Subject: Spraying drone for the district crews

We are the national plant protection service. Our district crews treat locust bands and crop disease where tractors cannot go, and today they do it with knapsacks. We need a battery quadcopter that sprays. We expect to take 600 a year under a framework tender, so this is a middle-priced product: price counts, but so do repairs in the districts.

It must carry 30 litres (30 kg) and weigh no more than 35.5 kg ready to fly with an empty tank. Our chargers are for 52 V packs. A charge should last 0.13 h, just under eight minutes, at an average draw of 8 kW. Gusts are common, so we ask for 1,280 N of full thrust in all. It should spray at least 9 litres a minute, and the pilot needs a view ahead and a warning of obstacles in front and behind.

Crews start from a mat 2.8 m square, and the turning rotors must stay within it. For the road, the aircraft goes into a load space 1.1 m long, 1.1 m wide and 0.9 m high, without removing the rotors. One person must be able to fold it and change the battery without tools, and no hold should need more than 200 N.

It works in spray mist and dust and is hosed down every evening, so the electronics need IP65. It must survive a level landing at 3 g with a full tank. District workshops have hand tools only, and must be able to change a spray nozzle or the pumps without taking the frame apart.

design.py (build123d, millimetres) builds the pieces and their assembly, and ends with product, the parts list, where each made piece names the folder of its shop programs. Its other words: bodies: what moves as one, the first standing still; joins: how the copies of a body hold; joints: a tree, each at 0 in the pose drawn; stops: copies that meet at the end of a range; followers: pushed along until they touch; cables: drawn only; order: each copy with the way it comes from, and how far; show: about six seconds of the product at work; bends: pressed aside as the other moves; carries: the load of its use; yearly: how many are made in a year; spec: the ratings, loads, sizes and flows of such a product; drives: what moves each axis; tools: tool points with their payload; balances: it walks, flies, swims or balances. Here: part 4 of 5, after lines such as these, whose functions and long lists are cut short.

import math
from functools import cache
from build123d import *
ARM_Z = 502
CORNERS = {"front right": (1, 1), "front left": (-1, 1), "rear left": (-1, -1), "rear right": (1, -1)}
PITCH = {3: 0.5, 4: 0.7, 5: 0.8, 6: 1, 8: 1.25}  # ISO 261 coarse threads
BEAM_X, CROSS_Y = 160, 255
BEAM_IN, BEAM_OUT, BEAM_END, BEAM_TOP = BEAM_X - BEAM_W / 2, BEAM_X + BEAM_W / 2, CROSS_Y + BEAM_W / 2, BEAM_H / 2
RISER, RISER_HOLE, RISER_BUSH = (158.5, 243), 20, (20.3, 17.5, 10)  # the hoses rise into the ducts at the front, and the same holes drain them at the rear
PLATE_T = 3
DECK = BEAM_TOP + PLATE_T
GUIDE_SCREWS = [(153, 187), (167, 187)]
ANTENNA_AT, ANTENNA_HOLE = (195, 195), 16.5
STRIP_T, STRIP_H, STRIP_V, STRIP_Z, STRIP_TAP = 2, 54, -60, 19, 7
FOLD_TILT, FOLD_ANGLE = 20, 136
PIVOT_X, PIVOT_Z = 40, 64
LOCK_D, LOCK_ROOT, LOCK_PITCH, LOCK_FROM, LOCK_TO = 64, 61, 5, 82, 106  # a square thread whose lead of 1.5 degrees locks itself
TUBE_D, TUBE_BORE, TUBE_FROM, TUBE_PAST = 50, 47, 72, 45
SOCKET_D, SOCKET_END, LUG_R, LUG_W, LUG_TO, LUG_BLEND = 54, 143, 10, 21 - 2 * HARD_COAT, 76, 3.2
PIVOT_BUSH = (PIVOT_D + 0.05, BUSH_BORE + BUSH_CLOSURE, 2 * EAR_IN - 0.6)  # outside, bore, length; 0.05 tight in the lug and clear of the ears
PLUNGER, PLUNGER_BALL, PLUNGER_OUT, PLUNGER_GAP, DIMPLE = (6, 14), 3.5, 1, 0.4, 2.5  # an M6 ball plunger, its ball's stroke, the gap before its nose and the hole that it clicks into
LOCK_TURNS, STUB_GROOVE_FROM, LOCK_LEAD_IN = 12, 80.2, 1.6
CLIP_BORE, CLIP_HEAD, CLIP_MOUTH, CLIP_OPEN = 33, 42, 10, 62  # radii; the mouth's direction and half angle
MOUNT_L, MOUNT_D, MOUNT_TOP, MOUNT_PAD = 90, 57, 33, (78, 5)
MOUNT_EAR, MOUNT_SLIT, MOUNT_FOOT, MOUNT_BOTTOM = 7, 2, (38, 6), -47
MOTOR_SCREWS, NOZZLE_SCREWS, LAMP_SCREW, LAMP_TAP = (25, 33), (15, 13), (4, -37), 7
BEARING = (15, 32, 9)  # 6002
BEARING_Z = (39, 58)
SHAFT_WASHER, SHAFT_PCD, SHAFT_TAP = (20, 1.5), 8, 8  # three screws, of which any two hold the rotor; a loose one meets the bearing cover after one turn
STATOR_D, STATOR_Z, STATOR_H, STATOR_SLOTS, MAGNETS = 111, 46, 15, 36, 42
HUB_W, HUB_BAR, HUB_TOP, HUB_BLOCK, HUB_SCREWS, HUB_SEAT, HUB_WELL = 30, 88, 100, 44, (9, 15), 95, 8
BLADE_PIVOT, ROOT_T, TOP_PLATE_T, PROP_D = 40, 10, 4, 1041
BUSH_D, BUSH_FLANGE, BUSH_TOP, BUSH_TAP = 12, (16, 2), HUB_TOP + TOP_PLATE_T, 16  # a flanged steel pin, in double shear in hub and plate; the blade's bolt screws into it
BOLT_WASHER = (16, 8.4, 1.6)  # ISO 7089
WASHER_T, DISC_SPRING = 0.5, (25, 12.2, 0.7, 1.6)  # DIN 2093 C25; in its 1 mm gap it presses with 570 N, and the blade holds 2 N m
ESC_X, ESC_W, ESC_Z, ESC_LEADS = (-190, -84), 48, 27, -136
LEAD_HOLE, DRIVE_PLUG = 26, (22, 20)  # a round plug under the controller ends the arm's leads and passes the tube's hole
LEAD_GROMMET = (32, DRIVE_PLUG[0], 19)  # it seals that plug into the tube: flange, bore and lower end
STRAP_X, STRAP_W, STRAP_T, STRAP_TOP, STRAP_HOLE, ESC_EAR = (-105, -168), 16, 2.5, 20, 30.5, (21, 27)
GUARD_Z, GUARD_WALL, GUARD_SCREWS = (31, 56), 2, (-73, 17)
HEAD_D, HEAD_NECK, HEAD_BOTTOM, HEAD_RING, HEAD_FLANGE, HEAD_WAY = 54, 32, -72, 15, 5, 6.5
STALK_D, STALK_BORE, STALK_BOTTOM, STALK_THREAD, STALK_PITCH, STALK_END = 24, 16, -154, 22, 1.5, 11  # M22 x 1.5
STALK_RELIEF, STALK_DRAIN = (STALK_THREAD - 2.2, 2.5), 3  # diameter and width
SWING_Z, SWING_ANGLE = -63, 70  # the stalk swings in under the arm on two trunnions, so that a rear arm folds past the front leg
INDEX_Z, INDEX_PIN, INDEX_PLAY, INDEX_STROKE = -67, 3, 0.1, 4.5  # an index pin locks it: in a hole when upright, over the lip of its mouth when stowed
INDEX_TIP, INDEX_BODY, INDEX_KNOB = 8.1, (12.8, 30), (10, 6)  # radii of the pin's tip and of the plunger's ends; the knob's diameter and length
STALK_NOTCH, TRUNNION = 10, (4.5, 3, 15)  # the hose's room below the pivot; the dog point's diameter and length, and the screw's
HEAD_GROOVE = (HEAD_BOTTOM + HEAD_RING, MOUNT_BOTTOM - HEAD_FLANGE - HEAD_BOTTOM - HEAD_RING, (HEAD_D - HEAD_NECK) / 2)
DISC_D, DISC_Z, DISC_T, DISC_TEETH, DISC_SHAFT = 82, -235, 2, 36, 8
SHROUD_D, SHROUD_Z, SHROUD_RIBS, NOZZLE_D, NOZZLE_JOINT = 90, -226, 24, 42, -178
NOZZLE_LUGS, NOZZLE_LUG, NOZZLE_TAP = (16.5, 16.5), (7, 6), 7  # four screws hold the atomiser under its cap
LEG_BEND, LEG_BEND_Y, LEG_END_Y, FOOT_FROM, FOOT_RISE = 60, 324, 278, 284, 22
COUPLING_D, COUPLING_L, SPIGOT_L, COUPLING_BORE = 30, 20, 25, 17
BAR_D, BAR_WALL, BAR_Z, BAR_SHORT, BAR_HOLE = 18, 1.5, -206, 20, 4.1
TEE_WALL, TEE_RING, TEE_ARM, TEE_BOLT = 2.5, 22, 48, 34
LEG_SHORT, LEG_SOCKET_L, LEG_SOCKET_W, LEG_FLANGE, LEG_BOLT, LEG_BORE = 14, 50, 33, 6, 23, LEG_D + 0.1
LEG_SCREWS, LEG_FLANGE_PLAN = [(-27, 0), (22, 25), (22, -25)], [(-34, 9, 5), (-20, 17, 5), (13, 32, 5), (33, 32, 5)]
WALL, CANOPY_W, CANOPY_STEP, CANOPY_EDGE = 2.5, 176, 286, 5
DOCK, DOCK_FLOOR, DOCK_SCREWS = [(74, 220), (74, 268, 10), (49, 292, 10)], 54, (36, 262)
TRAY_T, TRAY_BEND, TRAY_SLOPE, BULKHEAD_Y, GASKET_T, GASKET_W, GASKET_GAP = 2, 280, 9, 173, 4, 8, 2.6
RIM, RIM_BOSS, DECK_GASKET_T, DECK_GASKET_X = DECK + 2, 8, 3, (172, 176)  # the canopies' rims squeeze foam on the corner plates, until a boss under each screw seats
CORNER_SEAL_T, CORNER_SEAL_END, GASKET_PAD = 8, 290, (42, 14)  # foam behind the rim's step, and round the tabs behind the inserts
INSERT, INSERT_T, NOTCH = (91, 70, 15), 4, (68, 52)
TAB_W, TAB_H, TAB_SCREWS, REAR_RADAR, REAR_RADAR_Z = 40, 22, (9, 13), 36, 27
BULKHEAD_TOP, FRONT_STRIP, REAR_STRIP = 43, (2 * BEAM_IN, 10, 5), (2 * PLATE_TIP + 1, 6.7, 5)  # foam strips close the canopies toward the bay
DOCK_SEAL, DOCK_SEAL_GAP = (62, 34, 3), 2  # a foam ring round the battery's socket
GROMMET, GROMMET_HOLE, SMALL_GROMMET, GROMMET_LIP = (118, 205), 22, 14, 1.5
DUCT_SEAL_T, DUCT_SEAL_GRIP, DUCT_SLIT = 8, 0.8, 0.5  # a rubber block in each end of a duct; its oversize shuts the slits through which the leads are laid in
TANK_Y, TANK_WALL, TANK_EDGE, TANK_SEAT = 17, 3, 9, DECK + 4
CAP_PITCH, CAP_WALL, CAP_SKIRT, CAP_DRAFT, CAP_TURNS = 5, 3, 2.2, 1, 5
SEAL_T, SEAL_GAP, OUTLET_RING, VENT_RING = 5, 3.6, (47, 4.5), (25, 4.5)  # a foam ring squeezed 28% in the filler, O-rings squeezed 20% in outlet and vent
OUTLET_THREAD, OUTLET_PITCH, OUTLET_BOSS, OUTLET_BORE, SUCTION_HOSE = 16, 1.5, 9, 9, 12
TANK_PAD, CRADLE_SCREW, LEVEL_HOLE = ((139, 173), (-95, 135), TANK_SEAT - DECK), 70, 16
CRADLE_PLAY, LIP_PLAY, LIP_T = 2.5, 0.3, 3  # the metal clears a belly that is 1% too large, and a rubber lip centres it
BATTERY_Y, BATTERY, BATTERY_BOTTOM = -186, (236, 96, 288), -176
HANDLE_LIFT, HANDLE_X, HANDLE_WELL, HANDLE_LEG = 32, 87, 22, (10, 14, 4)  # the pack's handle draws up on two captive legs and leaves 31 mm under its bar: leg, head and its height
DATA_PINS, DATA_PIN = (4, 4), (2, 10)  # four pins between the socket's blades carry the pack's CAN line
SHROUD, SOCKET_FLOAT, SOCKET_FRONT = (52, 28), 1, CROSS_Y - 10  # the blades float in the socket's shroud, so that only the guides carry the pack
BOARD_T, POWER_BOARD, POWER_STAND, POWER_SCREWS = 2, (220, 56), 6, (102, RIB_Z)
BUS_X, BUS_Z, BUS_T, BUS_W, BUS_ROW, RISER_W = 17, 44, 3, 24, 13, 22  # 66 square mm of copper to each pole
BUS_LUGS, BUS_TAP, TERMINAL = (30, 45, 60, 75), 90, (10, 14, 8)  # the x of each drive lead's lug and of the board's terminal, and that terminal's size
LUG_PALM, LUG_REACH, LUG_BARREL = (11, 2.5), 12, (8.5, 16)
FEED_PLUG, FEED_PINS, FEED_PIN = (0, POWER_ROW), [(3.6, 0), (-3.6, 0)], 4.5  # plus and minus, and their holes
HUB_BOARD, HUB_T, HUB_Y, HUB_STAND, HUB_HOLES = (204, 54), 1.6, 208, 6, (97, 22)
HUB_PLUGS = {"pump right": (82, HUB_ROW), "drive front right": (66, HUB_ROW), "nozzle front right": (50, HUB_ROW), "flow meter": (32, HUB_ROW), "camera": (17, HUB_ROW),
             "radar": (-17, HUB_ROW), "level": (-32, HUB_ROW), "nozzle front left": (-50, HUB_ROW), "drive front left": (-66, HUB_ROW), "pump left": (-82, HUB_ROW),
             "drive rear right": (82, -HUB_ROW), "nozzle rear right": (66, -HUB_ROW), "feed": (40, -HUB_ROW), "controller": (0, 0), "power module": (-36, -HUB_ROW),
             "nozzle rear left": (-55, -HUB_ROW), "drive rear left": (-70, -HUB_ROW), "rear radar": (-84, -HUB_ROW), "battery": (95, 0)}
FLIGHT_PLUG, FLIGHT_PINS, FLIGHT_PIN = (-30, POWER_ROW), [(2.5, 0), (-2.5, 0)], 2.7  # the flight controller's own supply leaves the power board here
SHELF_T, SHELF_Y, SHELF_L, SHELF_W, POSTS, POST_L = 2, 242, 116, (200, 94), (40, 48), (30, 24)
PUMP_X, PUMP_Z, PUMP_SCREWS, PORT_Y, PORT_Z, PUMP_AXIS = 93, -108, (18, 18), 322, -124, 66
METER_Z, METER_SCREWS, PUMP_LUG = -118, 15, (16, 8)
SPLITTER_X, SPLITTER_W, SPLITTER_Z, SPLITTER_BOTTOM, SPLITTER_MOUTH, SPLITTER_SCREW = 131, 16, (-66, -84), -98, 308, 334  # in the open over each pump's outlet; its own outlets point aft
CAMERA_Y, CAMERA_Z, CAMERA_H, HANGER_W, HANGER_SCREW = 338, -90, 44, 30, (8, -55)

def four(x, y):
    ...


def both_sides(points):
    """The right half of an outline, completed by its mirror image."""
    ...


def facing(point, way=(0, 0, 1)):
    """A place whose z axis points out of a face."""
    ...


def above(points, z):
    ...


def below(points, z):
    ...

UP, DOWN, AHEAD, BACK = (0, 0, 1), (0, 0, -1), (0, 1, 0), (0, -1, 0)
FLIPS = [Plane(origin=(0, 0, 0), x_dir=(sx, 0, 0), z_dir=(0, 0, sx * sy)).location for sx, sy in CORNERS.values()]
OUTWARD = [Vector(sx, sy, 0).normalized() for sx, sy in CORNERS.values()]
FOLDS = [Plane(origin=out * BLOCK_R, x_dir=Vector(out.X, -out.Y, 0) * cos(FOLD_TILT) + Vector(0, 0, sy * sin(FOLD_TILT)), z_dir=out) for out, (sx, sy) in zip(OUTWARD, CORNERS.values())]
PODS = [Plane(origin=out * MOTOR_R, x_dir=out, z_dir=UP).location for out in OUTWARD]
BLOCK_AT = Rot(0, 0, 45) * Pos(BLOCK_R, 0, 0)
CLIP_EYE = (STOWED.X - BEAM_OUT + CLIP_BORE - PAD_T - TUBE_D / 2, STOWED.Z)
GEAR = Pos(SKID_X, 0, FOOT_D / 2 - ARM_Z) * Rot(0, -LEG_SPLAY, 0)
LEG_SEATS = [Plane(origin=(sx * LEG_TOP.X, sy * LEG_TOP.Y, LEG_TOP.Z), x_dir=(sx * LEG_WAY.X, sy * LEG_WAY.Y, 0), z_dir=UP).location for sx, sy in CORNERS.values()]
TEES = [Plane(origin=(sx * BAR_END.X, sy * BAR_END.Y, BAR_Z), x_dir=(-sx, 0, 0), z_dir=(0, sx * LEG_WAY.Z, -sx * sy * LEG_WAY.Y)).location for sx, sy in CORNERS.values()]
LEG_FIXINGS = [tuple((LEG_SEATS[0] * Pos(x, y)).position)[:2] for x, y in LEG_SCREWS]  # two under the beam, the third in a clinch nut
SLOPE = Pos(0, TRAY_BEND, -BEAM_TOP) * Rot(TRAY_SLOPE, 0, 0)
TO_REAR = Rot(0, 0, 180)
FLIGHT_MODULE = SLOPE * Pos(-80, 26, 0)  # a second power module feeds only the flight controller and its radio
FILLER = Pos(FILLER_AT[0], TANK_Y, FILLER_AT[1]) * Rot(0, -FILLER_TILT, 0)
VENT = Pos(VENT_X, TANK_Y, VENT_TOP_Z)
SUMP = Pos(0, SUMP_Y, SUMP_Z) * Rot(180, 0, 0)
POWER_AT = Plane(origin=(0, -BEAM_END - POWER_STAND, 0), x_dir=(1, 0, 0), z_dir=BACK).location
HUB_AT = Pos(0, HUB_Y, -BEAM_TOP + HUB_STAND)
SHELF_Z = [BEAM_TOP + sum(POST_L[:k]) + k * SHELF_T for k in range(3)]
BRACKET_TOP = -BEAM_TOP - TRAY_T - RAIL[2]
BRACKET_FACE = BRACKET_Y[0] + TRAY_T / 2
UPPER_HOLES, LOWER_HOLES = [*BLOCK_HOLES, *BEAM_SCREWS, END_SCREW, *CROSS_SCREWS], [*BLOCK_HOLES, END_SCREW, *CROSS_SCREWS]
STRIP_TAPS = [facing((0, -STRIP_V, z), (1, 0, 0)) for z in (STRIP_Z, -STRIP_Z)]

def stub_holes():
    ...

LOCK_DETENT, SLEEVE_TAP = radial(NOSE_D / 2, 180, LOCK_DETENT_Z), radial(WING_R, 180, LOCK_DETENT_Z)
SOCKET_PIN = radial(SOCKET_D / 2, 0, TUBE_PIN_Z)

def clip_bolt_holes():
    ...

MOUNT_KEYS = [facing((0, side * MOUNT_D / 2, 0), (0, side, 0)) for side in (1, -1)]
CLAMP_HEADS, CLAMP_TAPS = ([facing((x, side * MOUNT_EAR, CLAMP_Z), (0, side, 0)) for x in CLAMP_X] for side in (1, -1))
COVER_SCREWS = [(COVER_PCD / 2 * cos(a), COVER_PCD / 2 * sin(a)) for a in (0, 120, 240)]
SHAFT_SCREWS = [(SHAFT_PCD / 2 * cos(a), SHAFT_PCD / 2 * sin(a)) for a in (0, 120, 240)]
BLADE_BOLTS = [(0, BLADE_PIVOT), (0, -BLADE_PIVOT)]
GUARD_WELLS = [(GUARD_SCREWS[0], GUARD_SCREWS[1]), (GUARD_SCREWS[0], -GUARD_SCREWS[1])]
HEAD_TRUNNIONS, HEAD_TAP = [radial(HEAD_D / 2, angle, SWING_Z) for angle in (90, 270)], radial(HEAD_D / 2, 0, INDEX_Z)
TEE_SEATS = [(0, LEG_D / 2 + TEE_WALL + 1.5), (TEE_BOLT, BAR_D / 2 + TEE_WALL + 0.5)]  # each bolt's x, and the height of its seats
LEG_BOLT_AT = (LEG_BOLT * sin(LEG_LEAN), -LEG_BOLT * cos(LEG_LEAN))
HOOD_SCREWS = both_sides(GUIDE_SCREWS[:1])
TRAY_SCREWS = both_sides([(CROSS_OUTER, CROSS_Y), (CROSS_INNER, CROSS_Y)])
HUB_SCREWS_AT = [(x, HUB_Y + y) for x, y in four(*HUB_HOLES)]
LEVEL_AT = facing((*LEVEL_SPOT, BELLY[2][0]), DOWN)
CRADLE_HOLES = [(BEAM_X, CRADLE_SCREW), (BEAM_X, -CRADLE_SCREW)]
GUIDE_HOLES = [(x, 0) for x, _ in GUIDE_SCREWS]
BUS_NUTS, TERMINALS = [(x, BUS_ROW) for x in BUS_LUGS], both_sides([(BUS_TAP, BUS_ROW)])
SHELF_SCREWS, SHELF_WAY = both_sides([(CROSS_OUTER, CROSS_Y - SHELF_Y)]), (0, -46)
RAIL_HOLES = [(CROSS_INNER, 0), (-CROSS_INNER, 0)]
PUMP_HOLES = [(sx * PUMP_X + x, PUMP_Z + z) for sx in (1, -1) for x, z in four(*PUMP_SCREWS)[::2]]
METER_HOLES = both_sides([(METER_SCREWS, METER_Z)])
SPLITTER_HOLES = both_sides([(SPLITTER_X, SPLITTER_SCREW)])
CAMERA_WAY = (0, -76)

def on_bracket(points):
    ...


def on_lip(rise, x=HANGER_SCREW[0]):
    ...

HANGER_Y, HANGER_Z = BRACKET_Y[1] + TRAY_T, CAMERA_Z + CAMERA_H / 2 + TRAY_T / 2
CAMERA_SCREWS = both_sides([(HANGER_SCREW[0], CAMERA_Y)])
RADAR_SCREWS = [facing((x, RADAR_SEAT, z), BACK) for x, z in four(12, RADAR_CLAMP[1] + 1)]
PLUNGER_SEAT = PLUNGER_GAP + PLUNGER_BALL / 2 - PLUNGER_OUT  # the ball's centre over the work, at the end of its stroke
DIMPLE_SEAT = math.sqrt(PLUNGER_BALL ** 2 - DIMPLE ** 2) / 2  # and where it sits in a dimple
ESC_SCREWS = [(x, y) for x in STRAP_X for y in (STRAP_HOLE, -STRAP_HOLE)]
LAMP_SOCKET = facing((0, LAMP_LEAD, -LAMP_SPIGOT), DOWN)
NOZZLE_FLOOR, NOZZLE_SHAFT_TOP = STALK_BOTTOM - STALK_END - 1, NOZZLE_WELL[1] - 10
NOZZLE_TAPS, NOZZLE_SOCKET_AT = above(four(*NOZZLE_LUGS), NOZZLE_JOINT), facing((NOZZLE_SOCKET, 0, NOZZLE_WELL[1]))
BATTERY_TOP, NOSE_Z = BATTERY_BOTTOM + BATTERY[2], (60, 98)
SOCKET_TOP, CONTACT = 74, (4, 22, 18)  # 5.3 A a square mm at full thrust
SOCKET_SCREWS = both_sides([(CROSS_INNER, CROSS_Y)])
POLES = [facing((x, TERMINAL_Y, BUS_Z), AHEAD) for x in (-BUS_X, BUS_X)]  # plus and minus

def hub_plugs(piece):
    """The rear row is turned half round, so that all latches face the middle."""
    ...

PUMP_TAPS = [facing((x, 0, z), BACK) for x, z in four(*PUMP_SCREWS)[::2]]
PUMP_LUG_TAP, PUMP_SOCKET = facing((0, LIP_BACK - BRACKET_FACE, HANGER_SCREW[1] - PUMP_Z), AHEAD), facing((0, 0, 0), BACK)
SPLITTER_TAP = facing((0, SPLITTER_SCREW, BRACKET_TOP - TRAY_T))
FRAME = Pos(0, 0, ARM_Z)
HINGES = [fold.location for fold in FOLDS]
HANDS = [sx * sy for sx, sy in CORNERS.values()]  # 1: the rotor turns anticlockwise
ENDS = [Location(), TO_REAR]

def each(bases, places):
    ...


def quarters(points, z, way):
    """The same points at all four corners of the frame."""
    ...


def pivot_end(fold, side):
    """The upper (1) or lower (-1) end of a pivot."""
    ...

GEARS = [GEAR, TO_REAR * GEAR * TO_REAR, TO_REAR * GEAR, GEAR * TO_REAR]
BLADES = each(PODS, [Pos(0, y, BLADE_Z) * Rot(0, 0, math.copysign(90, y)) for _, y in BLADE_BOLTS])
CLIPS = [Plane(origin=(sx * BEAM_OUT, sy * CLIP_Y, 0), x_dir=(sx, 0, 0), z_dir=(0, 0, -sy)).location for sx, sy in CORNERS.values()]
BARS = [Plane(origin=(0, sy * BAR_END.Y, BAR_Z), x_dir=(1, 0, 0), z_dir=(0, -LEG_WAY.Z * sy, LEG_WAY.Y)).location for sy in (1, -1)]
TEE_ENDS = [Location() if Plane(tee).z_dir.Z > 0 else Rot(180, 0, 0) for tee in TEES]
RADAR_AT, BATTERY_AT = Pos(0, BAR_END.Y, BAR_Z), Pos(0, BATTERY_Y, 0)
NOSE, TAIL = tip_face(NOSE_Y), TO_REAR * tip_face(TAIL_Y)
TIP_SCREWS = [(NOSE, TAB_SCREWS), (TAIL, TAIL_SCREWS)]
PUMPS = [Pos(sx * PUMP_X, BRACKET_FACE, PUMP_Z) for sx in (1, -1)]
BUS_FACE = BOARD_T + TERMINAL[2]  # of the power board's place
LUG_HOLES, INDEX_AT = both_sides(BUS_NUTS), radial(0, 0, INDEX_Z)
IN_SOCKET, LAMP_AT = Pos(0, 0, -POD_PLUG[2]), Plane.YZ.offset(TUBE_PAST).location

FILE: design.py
SIDE_SEALS = [Plane.YZ.offset(side * (BEAM_OUT - CORNER_SEAL_T / 2)).location for side in (1, -1)]
DECK_GASKETS = [Pos(0, 0, DECK + DECK_GASKET_T / 2) * flip for flip in FLIPS[:2]]
GUIDES = [Pos(0, -GUIDE_SCREWS[0][1], 0) * end for end in ENDS]
SHELF_POSTS = [(x, SHELF_Y + y) for x, y in four(*POSTS)]
CAP_SEAT = Pos(0, 0, SEAL_GAP)
SMALL_PLUGS = ["Hub plug", "Spray plug", "Throttle plug", "Module plug", "Controller plug", "Data plug"]
GASKETS = [Pos(0, 0, GASKET_T / 2) * Rot(0, turn, 0) for turn in (0, 180)]


def duct_ends(sy):
    """The places of the right and the left seal at one end of the frame."""
    return [Plane(origin=(sx * BEAM_X, sy * (BEAM_END - DUCT_SEAL_T / 2), 0), x_dir=(sx, 0, 0), z_dir=(0, -sx, 0)).location for sx in (1, -1)]


PLACES = {
    "Side beam": [Pos(BEAM_X, 0, 0), TO_REAR * Pos(BEAM_X, 0, 0)],
    "Crossbeam": each(ENDS, [Pos(0, CROSS_Y, 0)]),
    "Corner block": each(FLIPS, [BLOCK_AT]),
    "Upper plate": [Pos(0, 0, DECK - PLATE_T / 2) * flip for flip in FLIPS],
    "Lower plate": [Pos(0, 0, PLATE_T / 2 - DECK) * flip for flip in FLIPS],
    "Plate nut": quarters(LEG_FIXINGS[2:], -BEAM_TOP, UP),
    "Upper screw": quarters(UPPER_HOLES, DECK, UP),
    "Lower screw": quarters(LOWER_HOLES, -DECK, DOWN),
    "Riser bush": above(both_sides([RISER]), -DECK - 1),
    "Canopy strip": each(FLIPS, [BLOCK_AT * Rot(0, 90, 0)]),

    "Strip screw": each(FLIPS, [BLOCK_AT * at * Pos(0, 0, STRIP_T) for at in STRIP_TAPS]),
    "Hinge stub": HINGES,
    "Stub screw": each(HINGES, stub_holes()),
    "Arm socket": HINGES,
    "Pivot bush": each(HINGES, [facing((PIVOT_X, -PIVOT_BUSH[2] / 2, PIVOT_Z), AHEAD)]),
    "Pivot washer": each(HINGES, [facing((PIVOT_X, side * LUG_W / 2, PIVOT_Z), (0, side, 0)) for side in (1, -1)]),
    "Pivot bolt": [pivot_end(fold, 1) for fold in FOLDS],
    "Pivot nut": [pivot_end(fold, -1) for fold in FOLDS],
    "Lock sleeve": HINGES,
    "Lock plunger": each(HINGES, [LOCK_DETENT]),
    "Lock ball": each(HINGES, [LOCK_DETENT * Pos(0, 0, DIMPLE_SEAT)]),
    "Arm tube": PODS,
    "Tube pin": each(HINGES, [SOCKET_PIN]),
    "Arm clip": CLIPS,
    "Clip pad": each(CLIPS, [Pos(CLIP_EYE[0], 0, CLIP_EYE[1]) * Rot(90, 0, 0) * Rot(0, 0, CLIP_MOUTH)]),
    "Clip bolt": each(CLIPS, [Pos(0.2, 0, 0) * at for at in clip_bolt_holes()]),
    "Motor mount": PODS,
    "Key screw": each(PODS, MOUNT_KEYS),
    "Clamp screw": each(PODS, CLAMP_HEADS),
    "Motor base": PODS,
    "Motor screw": each(PODS, below(four(*MOTOR_SCREWS), MOUNT_TOP - MOUNT_PAD[1])),
    "Stator": PODS,
    "Bearing outer ring": each(PODS, [Pos(0, 0, z) for z in BEARING_Z]),
    "Bearing inner ring": each(PODS, [Pos(0, 0, z) for z in BEARING_Z]),
    "Bearing spacer": each(PODS, [Pos(0, 0, BEARING_Z[0] + BEARING[2])]),
    "Inner spacer": each(PODS, [Pos(0, 0, BEARING_Z[0] + BEARING[2])]),
    "Shaft washer": PODS,
    "Shaft screw": each(PODS, below(SHAFT_SCREWS, BEARING_Z[0] - SHAFT_WASHER[1])),
    "Bearing cover": PODS,
    "Cover screw": each(PODS, below(COVER_SCREWS, MOUNT_TOP)),
    "Rotor shaft": PODS,
    "Rotor bell": PODS,
    "Magnet ring": PODS,
    "Propeller hub": PODS,
    "Hub screw": each(PODS, above(four(*HUB_SCREWS), HUB_SEAT)),
    "Blade bush": each(PODS, [Pos(*at) for at in BLADE_BOLTS]),
    "Blade washer": each(BLADES, [Pos(0, 0, -ROOT_T / 2 - WASHER_T), Pos(0, 0, ROOT_T / 2)]),
    "Blade spring": each(BLADES, [Pos(0, 0, ROOT_T / 2 + WASHER_T)]),
    "Anticlockwise blade": [at for i, at in enumerate(BLADES) if HANDS[i // 2] > 0],
    "Clockwise blade": [at for i, at in enumerate(BLADES) if HANDS[i // 2] < 0],
    "Hub plate": each(PODS, [Pos(0, 0, HUB_TOP)]),
    "Bolt washer": each(PODS, above(BLADE_BOLTS, BUSH_TOP)),
    "Blade bolt": each(PODS, above(BLADE_BOLTS, BUSH_TOP + BOLT_WASHER[2])),
    "Lead grommet": each(PODS, [Pos(ESC_LEADS, 0, 0)]),
    "Drive plug": each(PODS, below([(ESC_LEADS, 0)], LEAD_GROMMET[2] + DRIVE_PLUG[1])),
    "Speed controller": PODS,
    "Plug boot": PODS,
    "Controller strap": each(PODS, [Pos(x, 0, 0) for x in STRAP_X]),
    "Strap screw": each(PODS, above(ESC_SCREWS, ESC_EAR[1])),
    "Lead guard": PODS,
    "Guard screw": each(PODS, above(GUARD_WELLS, GUARD_Z[0] + GUARD_WALL)),
    "End lamp": each(PODS, [LAMP_AT]),
    "Lamp screw": each(PODS, [facing((TUBE_PAST + 4, *LAMP_SCREW), (1, 0, 0))]),
    "Nozzle head": PODS,
    "Head screw": each(PODS, below(four(*NOZZLE_SCREWS), HEAD_GROOVE[0] + HEAD_GROOVE[1])),
    "Hose liner": each(PODS, [Pos(0, 0, MOUNT_BOTTOM)]),
    "Nozzle stalk": PODS,
    "Trunnion": each(PODS, HEAD_TRUNNIONS),
    "Stalk plunger": each(PODS, [INDEX_AT]),
    "Stalk pin": each(PODS, [INDEX_AT]),
    "Nozzle cap": PODS,
    "Cap screw": each(PODS, above(four(*NOZZLE_LUGS), NOZZLE_JOINT + NOZZLE_LUG[1])),
    "Pod plug": [*each(PODS, [NOZZLE_SOCKET_AT * IN_SOCKET]), *each(PODS, [LAMP_AT * LAMP_SOCKET * IN_SOCKET]), *each(PUMPS, [PUMP_SOCKET * IN_SOCKET])],
    "Nozzle motor": PODS,
    "Nozzle shaft": PODS,
    "Spray disc": each(PODS, [Pos(0, 0, DISC_Z)]),
    "Disc screw": each(PODS, below([(0, 0)], DISC_Z)),
    "Leg": GEARS[::2],
    "Mirrored leg": [TO_REAR * GEAR * TO_REAR, GEAR * TO_REAR],
    "Foot pad": GEARS,
    "Skid": GEARS[:2],
    "Skid coupling": each(GEARS, [facing((0, LEG_END_Y - COUPLING_L / 2, 0), AHEAD)]),
    "Leg socket": LEG_SEATS,
    "Leg bolt": each(LEG_SEATS, [facing((LEG_BOLT_AT[0], LEG_SOCKET_W / 2, LEG_BOLT_AT[1]), AHEAD)]),
    "Leg nut": each(LEG_SEATS, [facing((LEG_BOLT_AT[0], -LEG_SOCKET_W / 2, LEG_BOLT_AT[1]), BACK)]),
    "Leg screw": each(LEG_SEATS, below(LEG_SCREWS, -LEG_FLANGE)),
    "Crossbar": BARS,
    "Tee half": TEES,
    "Mirrored tee half": TEES,
    "Ring bolt": [tee * end * Pos(0, 0, TEE_SEATS[0][1]) for tee, end in zip(TEES, TEE_ENDS)],
    "Bar bolt": [tee * end * Pos(TEE_BOLT, 0, TEE_SEATS[1][1]) for tee, end in zip(TEES, TEE_ENDS)],
    "Tee nut": [tee * end * facing((x, 0, -z), DOWN) for tee, end in zip(TEES, TEE_ENDS) for x, z in TEE_SEATS],
    "Front radar": [RADAR_AT],
    "Radar clamp": [RADAR_AT],
    "Radar screw": each([RADAR_AT], RADAR_SCREWS),
    "Front tray": [Location()],
    "Rear tray": [TO_REAR],
    "Tray screw": [*below(TRAY_SCREWS[::3], -BEAM_TOP - TRAY_T), *each([TO_REAR], below(TRAY_SCREWS, -BEAM_TOP - TRAY_T))],
    "Tab nut": [tip * at for tip, screw in TIP_SCREWS for at in below(both_sides([screw]), -TRAY_T - 0.05)],
    "Grommet": above(both_sides([GROMMET]), -BEAM_TOP),
    "Small grommet": on_bracket([CAMERA_WAY]),
    "Front gasket": each([SLOPE], GASKETS),
    "Rear gasket": each([TO_REAR * SLOPE], GASKETS),
    "Bulkhead gasket": [Plane(origin=(0, BULKHEAD_Y + TRAY_T / 2, (DECK + BULKHEAD_TOP) / 2), x_dir=(1, 0, 0), z_dir=AHEAD).location],
    "Beam gasket": [TO_REAR * Plane(origin=(0, SOCKET_FRONT - REAR_STRIP[2], BEAM_TOP + REAR_STRIP[1] / 2), x_dir=(1, 0, 0), z_dir=AHEAD).location],
    "Front deck gasket": DECK_GASKETS,
    "Rear deck gasket": each([TO_REAR], DECK_GASKETS),
    "Corner seal": each(ENDS, SIDE_SEALS),
    "Front duct seal": duct_ends(1),
    "Rear duct seal": duct_ends(-1),
    "Tray sealant": ENDS,
    "Bulkhead sealant": [Location()],
    "Dock seal": [TO_REAR * Pos(0, DOCK_SCREWS[1], DOCK_FLOOR - DOCK_SEAL_GAP)],
    "Front canopy": [Location()],
    "Canopy screw": above(HOOD_SCREWS, RIM + WALL),
    "Nose insert": [NOSE],
    "Insert screw": [tip * at for tip, screw in TIP_SCREWS for at in above(both_sides([screw]), INSERT_T)],
    "Rear canopy": [TO_REAR],
    "Dock screw": each([TO_REAR], above(both_sides([DOCK_SCREWS]), DOCK_FLOOR + WALL)),
    "Tail insert": [TAIL],
    "Rear radar": [TAIL * Pos(0, REAR_RADAR_Z, 0)],
    "Camera hanger": [Location()],
    "Hanger screw": on_lip(TRAY_T),
    "Lip nut": each(on_lip(-TRAY_T), [Rot(180, 0, 0)]),
    "Camera": [Pos(0, CAMERA_Y, CAMERA_Z)],
    "Camera lens": [facing((x, CAMERA_Y + y, CAMERA_Z + z), AHEAD) for x, y, z in ((0, 21, -4), (34, 15, 0), (-34, 15, 0))],
    "Camera screw": above(CAMERA_SCREWS, HANGER_Z + TRAY_T / 2),
    "Antenna": above(both_sides([ANTENNA_AT]), DECK),
    "Antenna nut": below(both_sides([ANTENNA_AT]), BEAM_TOP),
    "Battery guide": GUIDES,
    "Battery catch": each(GUIDES, [Rot(0, 0, -90)]),
    "Guide screw": each(GUIDES, above(GUIDE_HOLES, DECK + 3)),
    "Battery socket": [TO_REAR],
    "Battery contact": above(both_sides([(BUS_X, -DOCK_SCREWS[1])]), SOCKET_TOP),
    "Data pin": above([(x, y - DOCK_SCREWS[1]) for x, y in four(*DATA_PINS)], SOCKET_TOP),
    "Socket screw": each([TO_REAR], above(SOCKET_SCREWS, BEAM_TOP + 5)),
    "Battery": [BATTERY_AT],
    "Battery handle": [BATTERY_AT],
    "Power board": [POWER_AT],
    "Board spacer": each([POWER_AT], below(four(*POWER_SCREWS), 0)),
    "Power board screw": each([POWER_AT], above(four(*POWER_SCREWS), BOARD_T)),
    "Board terminal": each([POWER_AT], [Pos(x, y, BOARD_T) for x, y in TERMINALS]),
    "Feed plug": [POWER_AT * Pos(*FEED_PLUG, BOARD_T), HUB_AT * Pos(*HUB_PLUGS["feed"], HUB_T)],
    "Flight plug": [POWER_AT * Pos(*FLIGHT_PLUG, BOARD_T)],
    "Bus plate": each([POWER_AT * Pos(0, 0, BUS_FACE + BUS_T / 2)], FLIPS[:2]),
    "Bus nut": each([POWER_AT], below(LUG_HOLES, BUS_FACE)),
    "Cable lug": [POWER_AT * Pos(x, y, BUS_FACE + BUS_T) * Rot(0, 0, 180 * (x < 0)) for x, y in LUG_HOLES],
    "Bus screw": each([POWER_AT], above(TERMINALS, BUS_FACE + BUS_T) + above(LUG_HOLES, BUS_FACE + BUS_T + LUG_PALM[1])),
    "Terminal screw": [TO_REAR * pole * Pos(0, 0, BUS_T) for pole in POLES],
    "Terminal cap": [TO_REAR * pole * Pos(0, 0, BUS_T) for pole in POLES],
    "Board standoff": above(HUB_SCREWS_AT, -BEAM_TOP - TRAY_T),
    "Hub board": [HUB_AT],
    "Hub board screw": each([HUB_AT], above(four(*HUB_HOLES), HUB_T)),
    **{piece: hub_plugs(piece) for piece in SMALL_PLUGS},
    "Main shelf": [Pos(0, SHELF_Y, SHELF_Z[0])],
    "Upper shelf": [Pos(0, SHELF_Y, z) for z in SHELF_Z[1:]],
    "Shelf screw": above([(x, SHELF_Y + y) for x, y in SHELF_SCREWS], SHELF_Z[0] + SHELF_T),
    "Lower post": above(SHELF_POSTS, SHELF_Z[0] + SHELF_T),
    "Upper post": above(SHELF_POSTS, SHELF_Z[1] + SHELF_T),
    "Post screw": below(SHELF_POSTS, SHELF_Z[0]) + above(SHELF_POSTS, SHELF_Z[2] + SHELF_T),
    "Flight controller": [Pos(0, SHELF_Y + 8, SHELF_Z[0] + SHELF_T)],
    "Power module": [Pos(-64, SHELF_Y + 8, SHELF_Z[0] + SHELF_T), FLIGHT_MODULE * Rot(0, 0, 90)],
    "Receiver": [Pos(64, SHELF_Y + 8, SHELF_Z[0] + SHELF_T)],
    "RTK unit": [Pos(0, SHELF_Y + 4, SHELF_Z[1] + SHELF_T)],
    "Satellite antenna": [Pos(0, SHELF_Y, SHELF_Z[2] + SHELF_T)],
    "Pump rail": [Pos(0, CROSS_Y, BRACKET_TOP)],
    "Pump bracket": [Location()],
    "Module screw": below([(x, CROSS_Y) for x, _ in RAIL_HOLES], BRACKET_TOP - TRAY_T),
    "Pump": PUMPS,
    "Pump rotor": each(PUMPS, [Pos(0, PUMP_AXIS - 14, 30)]),
    "Pump outlet": [Pos(sx * SPLITTER_X, PORT_Y, PORT_Z) * end for sx, end in zip((1, -1), ENDS)],
    "Flow meter": [Pos(0, BRACKET_FACE, METER_Z)],
    "Pump screw": on_bracket(PUMP_HOLES + METER_HOLES) + on_lip(0, PUMP_X),
    "Splitter": [Pos(sx * SPLITTER_X, 0, 0) for sx in (1, -1)],
    "Splitter screw": above(SPLITTER_HOLES, BRACKET_TOP),
    "Tank cradle": [Pos(0, 0, side * (DECK - PLATE_T / 2)) * flip for side in (1, -1) for flip in FLIPS[:2]],
    "Cradle lip": [Pos(0, 0, side * (BEAM_TOP - LIP_T / 2)) * flip for side in (1, -1) for flip in FLIPS[:2]],
    "Cradle screw": quarters(CRADLE_HOLES[:1], DECK, UP) + quarters(CRADLE_HOLES[:1], -DECK, DOWN),
    "Tank pad": [Pos(0, 0, DECK + TANK_PAD[2] / 2) * flip for flip in FLIPS[:2]],
    "Tank": [Location()],
    "Filler strainer": [FILLER],
    "Filler seal": [FILLER * CAP_SEAT * Pos(0, 0, -SEAL_T)],
    "Filler cap": [FILLER * CAP_SEAT],
    "Vent cap": [VENT * CAP_SEAT],
    "Vent seal": [VENT * Pos(0, 0, SEAL_GAP / 2)],
    "Vent valve": [VENT * CAP_SEAT],
    "Outlet strainer": [SUMP],
    "Outlet seal": [SUMP * Pos(0, 0, SEAL_GAP / 2)],
    "Outlet cap": [SUMP * CAP_SEAT],
    "Outlet elbow": [SUMP * CAP_SEAT * Pos(0, 0, CAP_WALL)],
    "Level sensor": [LEVEL_AT],
}
AT = {name: [FRAME * place for place in places] for name, places in PLACES.items()}

# Screws in tapped metal are set with medium threadlocker; the nuts of bolts lock themselves
SCREWS = {
    "Upper screw": "ISO7380 M5x10", "Lower screw": "ISO7380 M5x10", "Strip screw": "ISO7380 M4x8", "Stub screw": "ISO10642 M5x14", "Pivot bolt": "ISO7380 M8x60",
    "Clip bolt": "ISO7380 M4x10", "Clamp screw": "ISO4762 M4x14", "Motor screw": "ISO4762 M4x12", "Cover screw": "ISO10642 M3x8", "Hub screw": "ISO4762 M4x25",
    "Blade bolt": "ISO7380 M8x16", "Strap screw": "TAPPING 3.5x19", "Guard screw": "ISO4762 M3x6", "Lamp screw": "ISO7380 M3x10", "Head screw": "ISO4762 M3x10",
    "Disc screw": "ISO7380 M4x10", "Leg bolt": "ISO7380 M5x40", "Leg screw": "ISO7380 M5x16", "Ring bolt": "ISO7380 M4x40", "Bar bolt": "ISO7380 M4x30", "Radar screw": "ISO7380 M4x12",
    "Tray screw": "ISO7380 M4x8", "Canopy screw": "ISO4762 M4x14", "Dock screw": "ISO7380 M3x8", "Hanger screw": "ISO7380 M3x6", "Insert screw": "ISO10642 M3x8", "Camera screw": "ISO7380 M3x8",
    "Guide screw": "ISO7380 M4x12", "Socket screw": "ISO7380 M4x10", "Power board screw": "ISO7380 M3x12", "Terminal screw": "ISO4762 M8x12", "Hub board screw": "ISO7380 M3x8",
    "Shelf screw": "ISO7380 M4x8", "Post screw": "ISO7380 M3x8", "Module screw": "ISO4762 M4x22", "Pump screw": "ISO7380 M4x10", "Splitter screw": "ISO7380 M4x8",
    "Cradle screw": "ISO7380 M4x8", "Key screw": "ISO7380 M4x6", "Shaft screw": "ISO4762 M3x8", "Bus screw": "ISO7380 M5x8", "Cap screw": "ISO4762 M3x12"}
NUT_SIZES = {"Pivot nut": "ISO7040 M8", "Leg nut": "ISO7040 M5", "Tee nut": "ISO10511 M4", "Antenna nut": "ISO4035 M16x1.5"}


# ---------------------------------------------------------------- pieces
BLACK, GREY, NYLON, RED, RUBBER = "#1c1c1e anodised aluminium", "#4a4b4e anodised aluminium", "#1e1e20 plastic", "#f0141e plastic", "black rubber"
ALU, SHEET = "aluminium 6061-T6", "aluminium 5052-H32"


def thread(male, d, pitch, start, end, at=Location()):
    """A thread along the z axis of a place in the piece."""
    return {"male": male, "d": d, "pitch": pitch, "from": list((at * Pos(0, 0, start)).position), "to": list((at * Pos(0, 0, end)).position)}


def tapped(places, d, depth):
    return [thread(False, d, PITCH[d], 0, -depth, at) for at in places]


def made(material, finish, *names, **more):
    return {name: {"folder": name.lower().replace(" ", "_"), "material": material, "finish": finish, **more} for name in names}


def bought(name, finish, material, grams, **more):
    return {"bought": name, "finish": finish, "material": material, "grams": grams, **more}


MOTOR = "frameless outrunner motor 111 x 15, 36 slots, 42 magnets, 95 rpm/V, 52 V 5600 W, with bullet plugs"
NOZZLE = "centrifugal nozzle motor with anti-drip valve, brushless, 52 V 360 W, 16000 rpm, with a socket and an 8 mm push-in port in a drained well under its screwed M22 cap"
PUMP = "diaphragm pump with brushless motor 52 V 180 W, 5.5 L/min, with a socket and push-in ports"
PACK = "lithium battery 14S 51.8 V 28 Ah with protection, power switch, sprung pull-up handle and a gauge that reports voltage, current, charge and temperature by CAN"
SOCKET = "sealed battery socket with floating blades, 60 V 500 A, with spark suppressor, four data pins and their lead"
DETENT = "ball plunger M6 x 14, 3.5 ball, 18 to 30 N"
INDEX = "index plunger M6 with pull knob, 3 mm pin, 4.5 stroke, 4 to 10 N"
CAMERA = "pilot camera with two LED lamps 12 V 10 W"
PIECES = {
    **made(ALU, BLACK, "Side beam", "Crossbeam", "Corner block", "Hinge stub", "Arm socket", "Lock sleeve", "Motor mount", "Motor base", "Bearing cover", "Bearing spacer", "Inner spacer", "Rotor bell", "Propeller hub", "Hub plate",
           "Leg", "Mirrored leg", "Skid", "Skid coupling", "Leg socket", "Crossbar", "Radar clamp", "Pump rail", "Tank cradle", "Nozzle head"),
    **made(ALU, GREY, "Upper plate", "Lower plate"),
    **made(ALU, BLACK, "Nozzle stalk", threads=[thread(True, STALK_THREAD, STALK_PITCH, STALK_BOTTOM - STALK_RELIEF[1], STALK_BOTTOM - STALK_END)]),
    **made(SHEET, BLACK, "Canopy strip", "Front tray", "Rear tray", "Pump bracket"),
    **made(SHEET, "#8a8a8c anodised aluminium", "Camera hanger"),
    **made("phosphor bronze", "bronze", "Pivot bush"),
    **made("stainless steel 303", "stainless steel", "Rotor shaft", "Blade bush"),
    **made("stainless steel 304", "stainless steel", "Shaft washer"),
    **made("copper", "#b84818 paint", "Bus plate"),
    **made("acetal (POM)", NYLON, "Spray disc"),
    **made("stainless spring steel 301", "stainless steel", "Battery catch", flexible=True),
    **made("PA6-GF30", NYLON, "Arm clip", "Controller strap", "Lead guard", "Tee half", "Mirrored tee half", "Battery guide"),
    **made("ASA", RED, "Front canopy", "Rear canopy"),
    **made("ASA", "#2a2a2c plastic", "Nose insert", "Tail insert"),
    **made("phenolic laminate", NYLON, "Main shelf", "Upper shelf"),
    **made("rubber EPDM", RUBBER, "Clip pad", "Tank pad", "Cradle lip", "Front duct seal", "Rear duct seal", "Plug boot"),
    **made("foam", "black foam", "Front gasket", "Rear gasket", "Bulkhead gasket", "Beam gasket", "Front deck gasket", "Rear deck gasket", "Corner seal", "Dock seal", "Filler seal"),
    **made("FR4", "green", "Power board", "Hub board"),
    **made("HDPE", "#ececec plastic", "Tank"),
    **made("HDPE", NYLON, "Filler cap"),
    **made("HDPE", "#f4f4f4 plastic", "Vent cap"),
    **made("HDPE", NYLON, "Outlet cap", threads=[thread(False, OUTLET_THREAD, OUTLET_PITCH, -OUTLET_BOSS, CAP_WALL)]),
    **{name: {"bought": size, "finish": "blackened steel" if name == "Insert screw" else "stainless steel"} for name, size in {**SCREWS, **NUT_SIZES}.items()},
    "Plate nut": {"bought": "CLINCH M5"}, "Bus nut": {"bought": "CLINCH M5"}, "Tab nut": {"bought": "CLINCH M3"}, "Lip nut": {"bought": "CLINCH M3"}, "Board standoff": {"bought": "STANDOFF M3x8"},
    "Bearing outer ring": {"bought": "BEARING 6002"}, "Bearing inner ring": {"bought": "BEARING 6002"}, "Bolt washer": {"bought": "ISO7089 M8", "finish": "stainless steel"},
    "Outlet seal": {"bought": "ORING 47x4.5", "material": "rubber FKM"},
    "Vent seal": {"bought": "ORING 25x4.5", "material": "rubber FKM"},
    "Lock plunger": bought(DETENT, "stainless steel", "stainless steel 303", 2, threads=[thread(True, PLUNGER[0], PITCH[PLUNGER[0]], PLUNGER_GAP, PLUNGER_GAP + PLUNGER[1])]),
    "Lock ball": bought(DETENT, "stainless steel", "stainless steel 420", 0.2),
    "Stalk plunger": bought(INDEX, "blackened steel", "stainless steel 303", 3, threads=[thread(True, 6, PITCH[6], INDEX_BODY[0], HEAD_D / 2)]),
    "Stalk pin": bought(INDEX, "blackened steel", "stainless steel 420", 2),
    "Trunnion": bought("pan head screw with dog point DIN 922 M6", "stainless steel", "stainless steel 304", 4, threads=[thread(True, 6, PITCH[6], 0, 0.1 - TRUNNION[2])]),
    "Tube pin": bought("spring pin ISO 8752 4 x 4", "stainless steel", "stainless spring steel 301", 0.3),
    "Pivot washer": bought("friction washer 10.2 x 20 x 1.5", "#3a2e24 plastic", "phenolic laminate", 0.5),
    "Blade washer": bought("nylon thrust washer 12 x 28 x 0.5", NYLON, "PA6", 0.3),
    "Blade spring": bought("disc spring DIN 2093 C25, 25 x 12.2 x 0.7, 1.6 high when free", "stainless steel", "stainless spring steel 301", 2, flexible=True),
    "Board spacer": bought("nylon spacer 3.2 x 7 x 6", "white plastic", "PA6", 0.2),
    "Lower post": bought("hexagon standoff M3 x 30, female both ends", "brass", "brass C360", 5, threads=tapped(above([(0, 0)], POST_L[0]) + below([(0, 0)], 0), 3, 9)),
    "Upper post": bought("hexagon standoff M3 x 24, male and female", "brass", "brass C360", 5, threads=[*tapped(above([(0, 0)], POST_L[1]), 3, 9), thread(True, 3, PITCH[3], 0, -8)]),
    "Grommet": bought("membrane grommet 18 x 22 x 2, IP67", RUBBER, "rubber EPDM", 2),
    "Small grommet": bought("rubber grommet 10 x 14 x 2", RUBBER, "rubber EPDM", 1),
    "Hose liner": bought("rubber sleeve 13.5 x 16 x 25", RUBBER, "rubber EPDM", 2),

    "Riser bush": bought("rubber sleeve 17.5 x 20 x 10", RUBBER, "rubber EPDM", 1),
    "Tray sealant": bought("neutral silicone sealant, 4 mm bead, 330 long", RUBBER, "silicone", 6),
    "Bulkhead sealant": bought("neutral silicone sealant, 4 mm bead, 540 long", RUBBER, "silicone", 10),
    "Lead grommet": bought("saddle grommet 22 x 26 for 50 mm tube", RUBBER, "rubber EPDM", 4),
    "Terminal cap": bought("insulating cap for an M8 socket head", RUBBER, "silicone", 1),
    "Arm tube": bought("carbon fibre tube 50 x 47 x 674, cut and drilled", "#2c2c2f plastic", "carbon fibre", 235),
    "Stator": bought(MOTOR, "copper", "electrical steel M270-35A", 640),
    "Magnet ring": bought(MOTOR, "#1c1c1e paint", "mild steel S235", 210),
    "Anticlockwise blade": bought("folding propeller blade 41 x 13.5 inch, anticlockwise", "#2c2c2e plastic", "carbon-filled nylon", 165),
    "Clockwise blade": bought("folding propeller blade 41 x 13.5 inch, clockwise", "#2c2c2e plastic", "carbon-filled nylon", 165),
    "Speed controller": bought("brushless speed controller 14S 52 V 150 A, potted in a finned case, with a round supply socket and three bullet sockets in a collar", BLACK, ALU, 290, threads=tapped(above(GUARD_WELLS, GUARD_Z[0]), 3, 5)),
    "End lamp": bought("LED navigation lamp 12 V 2 W, with socket", "#38383a plastic", "PC", 25),
    "Nozzle motor": bought(NOZZLE, NYLON, ALU, 165, threads=tapped(NOZZLE_TAPS, 3, NOZZLE_TAP)),
    "Nozzle cap": bought(NOZZLE, NYLON, ALU, 31, threads=[thread(False, STALK_THREAD, STALK_PITCH, STALK_BOTTOM, NOZZLE_FLOOR)]),
    "Nozzle shaft": bought(NOZZLE, "stainless steel", "stainless steel 316", 11, threads=tapped(below([(0, 0)], DISC_Z + DISC_T + 1), 4, 9)),
    "Foot pad": bought("foam rubber sleeve 25 x 42 x 185", "black foam", "foam", 35),
    "Antenna": bought("RTK helix antenna, screwed on its M16 bulkhead base", NYLON, "ASA", 40, threads=[thread(True, 16, 1.5, 0, -PLATE_T - 9)]),
    "Battery": bought(PACK, "#d6d6d8 plastic", "PC-ABS V0", 9440),
    "Battery handle": bought(PACK, NYLON, "PA6-GF30", 60),
    "Battery contact": bought(SOCKET, "brass", "copper", 14),
    "Data pin": bought(SOCKET, "brass", "brass C360", 0.3),
    "Battery socket": bought(SOCKET, NYLON, "PA6-GF30 V0", 150,
                             threads=tapped(above(both_sides([DOCK_SCREWS]), DOCK_FLOOR), 3, 9) + tapped(POLES, 8, 12)),
    "Drive plug": bought("sealed keyed round plug 22 mm, two poles 60 V 150 A and four of 2 A", "#e8b818 plastic", "PA6-GF30 V0", 18),
    "Pod plug": bought("sealed keyed round three-pole plug 11 mm, 60 V 10 A", NYLON, "PA6 V0", 2),
    "Cable lug": bought("crimp lug 10 mm2 M5, angled 90 degrees, tinned, with heat-shrink sleeve", "tin", "copper", 5),
    "Board terminal": bought("solder terminal M5, tinned, 100 A", "tin", "brass C360", 9, threads=tapped(above([(0, 0)], TERMINAL[2]), 5, TERMINAL[2] - 1)),
    "Feed plug": bought("sealed keyed two-pole plug and socket 60 V 60 A", "#e8b818 plastic", "PA6-GF30 V0", 7),
    "Flight plug": bought("sealed keyed two-pole plug and socket 60 V 15 A", "#e8b818 plastic", "PA6-GF30 V0", 2),
    "Hub plug": bought("sealed keyed three-pole plug and header, 2.5 mm pitch, 3 A", "white plastic", "PA6 V0", 1),
    "Spray plug": bought("sealed keyed three-pole plug and header, 5 mm pitch, 60 V 13 A", "#e87818 plastic", "PA6 V0", 2),
    "Throttle plug": bought("sealed keyed two-pole plug and header, 2.5 mm pitch, 3 A", NYLON, "PA6 V0", 1),
    "Module plug": bought("sealed keyed four-pole plug and header, 3 mm pitch, 60 V 8 A", "#3060c0 plastic", "PA6 V0", 2),
    "Controller plug": bought("sealed keyed 24-pole plug and header, 1.5 mm pitch, 2 A", "#8a8a8c plastic", "PA6 V0", 3),
    "Data plug": bought("sealed keyed four-pole plug and header, two rows, 2.5 mm pitch, 3 A", "#30a050 plastic", "PA6 V0", 1),
    "Flight controller": bought("flight controller 12 V 5 W with two supply inputs, CAN and a battery voltage input", GREY, ALU, 110),
    "Power module": bought("potted power module 52 V to 12 V 60 W", GREY, ALU, 60),
    "Receiver": bought("radio and video receiver 12 V 6 W", NYLON, "ABS", 50),
    "RTK unit": bought("RTK positioning unit 12 V 3 W", GREY, ALU, 80),
    "Satellite antenna": bought("satellite antenna with compass 5 V 1 W", "white plastic", "ASA", 45),
    "Camera": bought(CAMERA, NYLON, ALU, 90, threads=tapped(above([(x, 0) for x, _ in CAMERA_SCREWS], CAMERA_H / 2), 3, 8)),
    "Camera lens": bought(CAMERA, "#d0d0d0 plastic", "PC", 1),
    "Front radar": bought("obstacle radar 12 V 3 W", NYLON, "ASA", 120, threads=tapped([facing((at.position.X, BAR_D / 2, at.position.Z), BACK) for at in RADAR_SCREWS], 4, 9)),
    "Rear radar": bought("rear radar with tail light 12 V 2 W", "#4a4a4c plastic", "PC", 25),
    "Pump": bought(PUMP, NYLON, "PP-GF30", 250, threads=tapped(PUMP_TAPS, 4, 10) + tapped([PUMP_LUG_TAP], 4, PUMP_LUG[1])),
    "Pump rotor": bought(PUMP, BLACK, ALU, 60),
    "Flow meter": bought("flow meter 12 V 1 W with twin push-in outlets", NYLON, "PP-GF30", 90, threads=tapped([facing((x, 0, 0), BACK) for x in (METER_SCREWS, -METER_SCREWS)], 4, 10)),
    "Pump outlet": bought(PUMP, NYLON, "PP-GF30", 4),
    "Splitter": bought("push-in manifold for 8 mm hose, one inlet and two outlets", NYLON, "PBT-GF30", 20, threads=tapped([SPLITTER_TAP], 4, 8)),
    "Outlet elbow": bought("quick coupling elbow M16 for 12 mm hose, with O-ring and shut-off", NYLON, "PP", 18, threads=[thread(True, OUTLET_THREAD, OUTLET_PITCH, 0, -11)]),
    "Vent valve": bought("umbrella check valve 18 mm", "white plastic", "silicone", 0.4),
    "Filler strainer": bought("mesh strainer basket 103 x 45", "white plastic", "PP", 22),
    "Outlet strainer": bought("mesh strainer basket 41 x 42", "white plastic", "PP", 7),
    "Level sensor": bought("level sensor 12 V 0.1 W with socket, potted in a push-in rubber plug", "#d6d6d8 plastic", "rubber FKM", 10),
}

# ---------------------------------------------------------------- bodies, joints and drives
ARMS = list(enumerate(CORNERS))


def copies(name, k=0, of=1):
    """The names of a piece's copies, or the kth of so many equal shares of them."""
    count = len(AT[name]) // of
    return [f"{name}-{k * count + i + 1}" for i in range(count)]


def at_arm(k, *names):
    return [copy for name in names for copy in copies(name, k, 4)]


def every(*names):
    return [copy for name in names for copy in copies(name)]


def place_of(copy):
    name, _, number = copy.rpartition("-")
    return AT[name][int(number) - 1]


def way_of(copy, local=UP):
    place = place_of(copy)
    return list((place * Pos(local)).position - place.position)


def spot(place, *point):
    return list((FRAME * place * Pos(*point)).position)


def blades_of(k):
    return copies("Anticlockwise blade" if HANDS[k] > 0 else "Clockwise blade", k // 2, 2)


def leg_of(k):
    return f"{'Leg' if HANDS[k] > 0 else 'Mirrored leg'}-{k // 2 + 1}"


NOZZLE_PLUGS, LAMP_PLUGS, PUMP_PLUGS = (every("Pod plug")[first:first + 4] for first in (0, 4, 8))
BODIES = {"frame": every("Side beam"),
          "tank": every("Tank", "Filler strainer", "Outlet strainer", "Outlet seal", "Outlet cap", "Outlet elbow", "Level sensor"),
          "filler cap": every("Filler cap", "Filler seal"), "vent cap": every("Vent cap", "Vent seal", "Vent valve"),
          "battery": every("Battery"), "battery handle": every("Battery handle")}
JOINTS = [{"name": "tank lift", "type": "slide", "on": "frame", "moves": "tank", "at": [0, TANK_Y, ARM_Z], "axis": UP, "range": [0, 420], "comes_out": True},
          {"name": "battery lift", "type": "slide", "on": "frame", "moves": "battery", "at": [0, BATTERY_Y, ARM_Z], "axis": UP, "range": [0, 300], "comes_out": True,
           "holds_by": ["Battery catch-1", "Battery-1"]},
          {"name": "battery handle", "type": "slide", "on": "battery", "moves": "battery handle", "at": [0, BATTERY_Y, ARM_Z + BATTERY_TOP], "axis": UP, "range": [0, HANDLE_LIFT], "holds_by": "hand"}]
STOPS = [{"joint": "tank lift", "at": 0, "between": ["Tank-1", "Tank pad-1"]}, {"joint": "battery lift", "at": 0, "between": ["Battery-1", "Battery guide-1"]},
         *[{"joint": "battery handle", "at": lift, "between": ["Battery handle-1", "Battery-1"]} for lift in (0, HANDLE_LIFT)]]
for cap, neck_at, seat in (("filler cap", FILLER, ["Filler cap-1", "Filler strainer-1"]), ("vent cap", VENT, ["Vent cap-1", "Tank-1"])):
    JOINTS.append({"name": cap, "type": "screw", "on": "tank", "moves": cap, "at": spot(neck_at, 0, 0, 0), "axis": list(Plane(neck_at).z_dir), "pitch": CAP_PITCH, "range": [0, 360 * CAP_TURNS], "comes_out": True})
    STOPS.append({"joint": cap, "at": 0, "between": seat})
DRIVES, JOINS, FOLLOWERS = [], [], []
UNLOCKED, BLADE_SKEW = 360 * LOCK_TURNS, 8  # stowed blades lie a little outward, clear of the tank and the front hinges


def loosened(arm):
    """Sleeve back and blades in."""
    skew = -BLADE_SKEW * math.prod(CORNERS[arm])
    return {f"{arm} lock": UNLOCKED, f"{arm} blade 1": skew + 90, f"{arm} blade 2": skew - 90}


def unlocked(arm):
    """A rear arm's nozzle also swings up, to pass the front leg."""
    return {**loosened(arm), **({f"{arm} stalk": SWING_ANGLE} if "rear" in arm else {})}


def before_folding(arm):
    """A front arm waits for the rear one."""
    rear = arm.replace("front", "rear")
    return unlocked(arm) if arm == rear else {**unlocked(rear), f"{rear} fold": FOLD_ANGLE, **unlocked(arm)}


for k, arm in ARMS:
    n = k + 1
    BODIES[f"{arm} arm"] = at_arm(k, "Arm socket", "Pivot bush", "Pivot washer", "Arm tube", "Tube pin", "Motor mount", "Key screw", "Clamp screw", "Motor base", "Motor screw", "Stator", "Bearing outer ring",
                                  "Bearing spacer", "Bearing cover", "Cover screw", "Lead grommet", "Drive plug", "Speed controller", "Plug boot", "Controller strap", "Strap screw", "Lead guard", "Guard screw", "End lamp", "Lamp screw",
                                  "Nozzle head", "Head screw", "Hose liner", "Trunnion", "Stalk plunger") + [LAMP_PLUGS[k]]
    BODIES[f"{arm} sleeve"] = at_arm(k, "Lock sleeve", "Lock plunger")
    BODIES[f"{arm} rotor"] = at_arm(k, "Rotor shaft", "Bearing inner ring", "Inner spacer", "Shaft washer", "Shaft screw", "Rotor bell", "Magnet ring", "Propeller hub", "Hub screw", "Blade bush", "Blade washer",
                                    "Blade spring", "Hub plate", "Bolt washer", "Blade bolt")
    BODIES[f"{arm} stalk"] = at_arm(k, "Nozzle stalk", "Nozzle cap", "Cap screw", "Nozzle motor") + [NOZZLE_PLUGS[k]]
    BODIES[f"{arm} stalk pin"], BODIES[f"{arm} lock ball"] = at_arm(k, "Stalk pin"), at_arm(k, "Lock ball")
    BODIES[f"{arm} disc"] = at_arm(k, "Nozzle shaft", "Spray disc", "Disc screw")
    # The sleeve clamps an open arm and the clip holds a folded one; between them the friction washers do
    JOINTS += [{"name": f"{arm} fold", "type": "hinge", "on": "frame", "moves": f"{arm} arm", "at": spot(HINGES[k], PIVOT_X, 0, PIVOT_Z), "axis": list(FOLDS[k].y_dir), "range": [0, FOLD_ANGLE],
                "after": before_folding(arm), "holds_by": [f"Pivot washer-{2 * n}", f"Hinge stub-{n}"]},
               {"name": f"{arm} lock", "type": "screw", "on": f"{arm} arm", "moves": f"{arm} sleeve", "at": spot(HINGES[k], 0, 0, LOCK_FROM), "axis": list(OUTWARD[k]), "pitch": LOCK_PITCH,
                "range": [0, UNLOCKED], "comes_out": True},
               {"name": f"{arm} rotor", "type": "hinge", "on": f"{arm} arm", "moves": f"{arm} rotor", "at": spot(PODS[k], 0, 0, STATOR_Z), "axis": [0, 0, HANDS[k]]},
               {"name": f"{arm} stalk", "type": "hinge", "on": f"{arm} arm", "moves": f"{arm} stalk", "at": spot(PODS[k], 0, 0, SWING_Z), "axis": way_of(f"Nozzle head-{n}", AHEAD), "range": [0, SWING_ANGLE],
                "after": {f"{arm} stalk pin": INDEX_STROKE}, "holds_by": [f"Stalk pin-{n}", f"Nozzle stalk-{n}"]},
               {"name": f"{arm} stalk pin", "type": "slide", "on": f"{arm} arm", "moves": f"{arm} stalk pin", "at": spot(PODS[k], HEAD_D / 2, 0, INDEX_Z), "axis": list(OUTWARD[k]),
                "range": [0, INDEX_STROKE], "holds_by": "hand"},
               {"name": f"{arm} lock ball", "type": "slide", "on": f"{arm} sleeve", "moves": f"{arm} lock ball", "at": list(place_of(f"Lock ball-{n}").position), "axis": way_of(f"Lock ball-{n}"),
                "range": [PLUNGER_SEAT - DIMPLE_SEAT, PLUNGER_SEAT - DIMPLE_SEAT + PLUNGER_OUT]},
               {"name": f"{arm} nozzle", "type": "hinge", "on": f"{arm} stalk", "moves": f"{arm} disc", "at": spot(PODS[k], 0, 0, DISC_Z), "axis": DOWN}]
    FOLLOWERS.append({"joint": f"{arm} lock ball", "between": [f"Lock ball-{n}", f"Hinge stub-{n}"], "toward": -1})
    STOPS += [{"joint": f"{arm} fold", "at": 0, "between": [f"Arm socket-{n}", f"Hinge stub-{n}"]},
              {"joint": f"{arm} fold", "at": FOLD_ANGLE, "between": [f"Arm tube-{n}", f"Clip pad-{4 - k}"]},
              {"joint": f"{arm} lock", "at": 0, "between": [f"Lock sleeve-{n}", f"Arm socket-{n}"]},
              *[{"joint": f"{arm} stalk", "at": angle, "between": [f"Nozzle stalk-{n}", f"Nozzle head-{n}"]} for angle in (0, SWING_ANGLE)],
              *[{"joint": f"{arm} stalk pin", "at": stroke, "between": [f"Stalk pin-{n}", f"Stalk plunger-{n}"]} for stroke in (0, INDEX_STROKE)]]
    DRIVES += [{"joint": f"{arm} rotor", "by": [f"Stator-{n}", f"Magnet ring-{n}"], "rated": 8, "peak": 15, "speed": 3600 * 6},
               {"joint": f"{arm} nozzle", "by": [f"Nozzle motor-{n}", f"Nozzle shaft-{n}"], "rated": 0.14, "peak": 0.2, "speed": 16000 * 6}]
    for i, blade in enumerate(blades_of(k)):
        BODIES[f"{arm} blade {i + 1}"] = [blade]
        JOINTS.append({"name": f"{arm} blade {i + 1}", "type": "hinge", "on": f"{arm} rotor", "moves": f"{arm} blade {i + 1}", "at": spot(BLADES[2 * k + i], 0, 0, 0), "axis": UP,
                       "range": [-106, 110] if HANDS[k] > 0 else [-110, 106], "holds_by": [f"Blade washer-{4 * k + 2 * i + 2}", blade]})
    JOINS += [[f"Plate nut-{n}", f"Lower plate-{n}", "press"], [f"Pivot bush-{n}", f"Arm socket-{n}", "press"], [f"Arm tube-{n}", f"Arm socket-{n}", "glue"], [f"Tube pin-{n}", f"Arm socket-{n}", "press"],
              [f"Clip pad-{n}", f"Arm clip-{n}", "glue"], [f"Motor mount-{n}", f"Arm tube-{n}", "clamp"], [f"Stator-{n}", f"Motor base-{n}", "glue"], [f"Magnet ring-{n}", f"Rotor bell-{n}", "press"],
              *[[strap, f"Arm tube-{n}", "clamp"] for strap in at_arm(k, "Controller strap")], [f"Foot pad-{n}", leg_of(k), "press"], [f"Hose liner-{n}", f"Motor mount-{n}", "press"],
              *[[ring, f"Rotor shaft-{n}", "press"] for ring in at_arm(k, "Bearing inner ring")], *[[pin, f"Propeller hub-{n}", "press"] for pin in at_arm(k, "Blade bush")],
              [f"Lead grommet-{n}", f"Arm tube-{n}", "press"], [f"Cradle lip-{n}", f"Tank cradle-{n}", "glue"], [f"Tab nut-{n}", "Front tray-1" if k < 2 else "Rear tray-1", "press"],
              [f"Skid coupling-{n}", leg_of(k), "glue"], [f"Skid coupling-{n}", f"Skid-{1 + (k in (1, 2))}", "glue"], [f"Corner seal-{n}", f"Corner block-{n}", "glue"],
              [f"Drive plug-{n}", f"Speed controller-{n}", "press"], [f"Plug boot-{n}", f"Speed controller-{n}", "press"], [NOZZLE_PLUGS[k], f"Nozzle motor-{n}", "press"], [LAMP_PLUGS[k], f"End lamp-{n}", "press"]]
for n, side in ((1, "right"), (2, "left")):
    BODIES[f"{side} pump rotor"] = [f"Pump rotor-{n}"]
    JOINTS.append({"name": f"{side} pump", "type": "hinge", "on": "frame", "moves": f"{side} pump rotor", "at": list(place_of(f"Pump rotor-{n}").position), "axis": UP})
    DRIVES.append({"joint": f"{side} pump", "by": [f"Pump-{n}", f"Pump rotor-{n}"], "rated": 0.3, "peak": 0.5, "speed": 3500 * 6})
    JOINS += [[f"Tank pad-{n}", f"Tank cradle-{n}", "glue"], [f"Front gasket-{n}", "Front tray-1", "glue"], [f"Rear gasket-{n}", "Rear tray-1", "glue"],
              [f"Terminal cap-{n}", f"Terminal screw-{n}", "press"], [f"Lip nut-{n}", "Pump bracket-1", "press"], [f"Grommet-{n}", "Front tray-1", "snap"],
              [f"Front deck gasket-{n}", f"Upper plate-{n}", "glue"], [f"Rear deck gasket-{n}", f"Upper plate-{n + 2}", "glue"], [f"Tray sealant-{n}", f"Crossbeam-{n}", "glue"],
              *[[f"{name}-{n}", f"Side beam-{n}", "press"] for name in ("Front duct seal", "Rear duct seal", "Riser bush")], [PUMP_PLUGS[n - 1], f"Pump-{n}", "press"],
              [f"Board terminal-{n}", "Power board-1", "solder"], *[[nut, f"Bus plate-{n}", "press"] for nut in copies("Bus nut", n - 1, 2)]]
SHELF_MODULES = ["Flight controller-1", "Power module-1", "Receiver-1"]
JOINS += [*[[standoff, "Front tray-1", "press"] for standoff in every("Board standoff")], *[[plug, "Hub board-1", "solder"] for plug in [*every(*SMALL_PLUGS), "Feed plug-2"]],
          ["Feed plug-1", "Power board-1", "solder"], ["Flight plug-1", "Power board-1", "solder"],
          ["Bulkhead gasket-1", "Front tray-1", "glue"], ["Bulkhead sealant-1", "Front tray-1", "glue"], ["Beam gasket-1", "Crossbeam-2", "glue"], ["Power module-2", "Front tray-1", "glue"],
          *[[module, "Main shelf-1", "glue"] for module in SHELF_MODULES], ["RTK unit-1", "Upper shelf-1", "glue"], ["Satellite antenna-1", "Upper shelf-2", "glue"],
          ["Nose insert-1", "Front canopy-1", "glue"], ["Tail insert-1", "Rear canopy-1", "glue"], ["Rear radar-1", "Tail insert-1", "glue"], ["Level sensor-1", "Tank-1", "snap"],
          ["Radar clamp-1", "Crossbar-1", "clamp"], ["Filler strainer-1", "Tank-1", "rests"], ["Filler seal-1", "Filler cap-1", "press"],
          ["Vent seal-1", "Vent cap-1", "press"], ["Vent valve-1", "Vent cap-1", "snap"], ["Small grommet-1", "Pump bracket-1", "snap"]]


# ---------------------------------------------------------------- order of assembly
def put(names, way=None, travel=60, **more):
    return {"put": names, **({"from": list(way), "travel": travel} if way else {}), **more}


def fit(names, travel=60, local=UP):
    """Puts copies in along their own axis; those that lie the same way share a step."""
    steps = {}
    for copy in names:
        steps.setdefault(tuple(round(v, 6) + 0 for v in way_of(copy, local)), []).append(copy)
    return [put(group, way, travel) for way, group in steps.items()]


def screw_in(names):
    name = names[0].rpartition("-")[0]
    return fit(names, float(SCREWS[name].split("x")[1]) + 1 if name in SCREWS else 14)


def group(name, steps, way, travel):
    return [{"group": name, "steps": steps}, put([f"@{name}"], way, travel)]
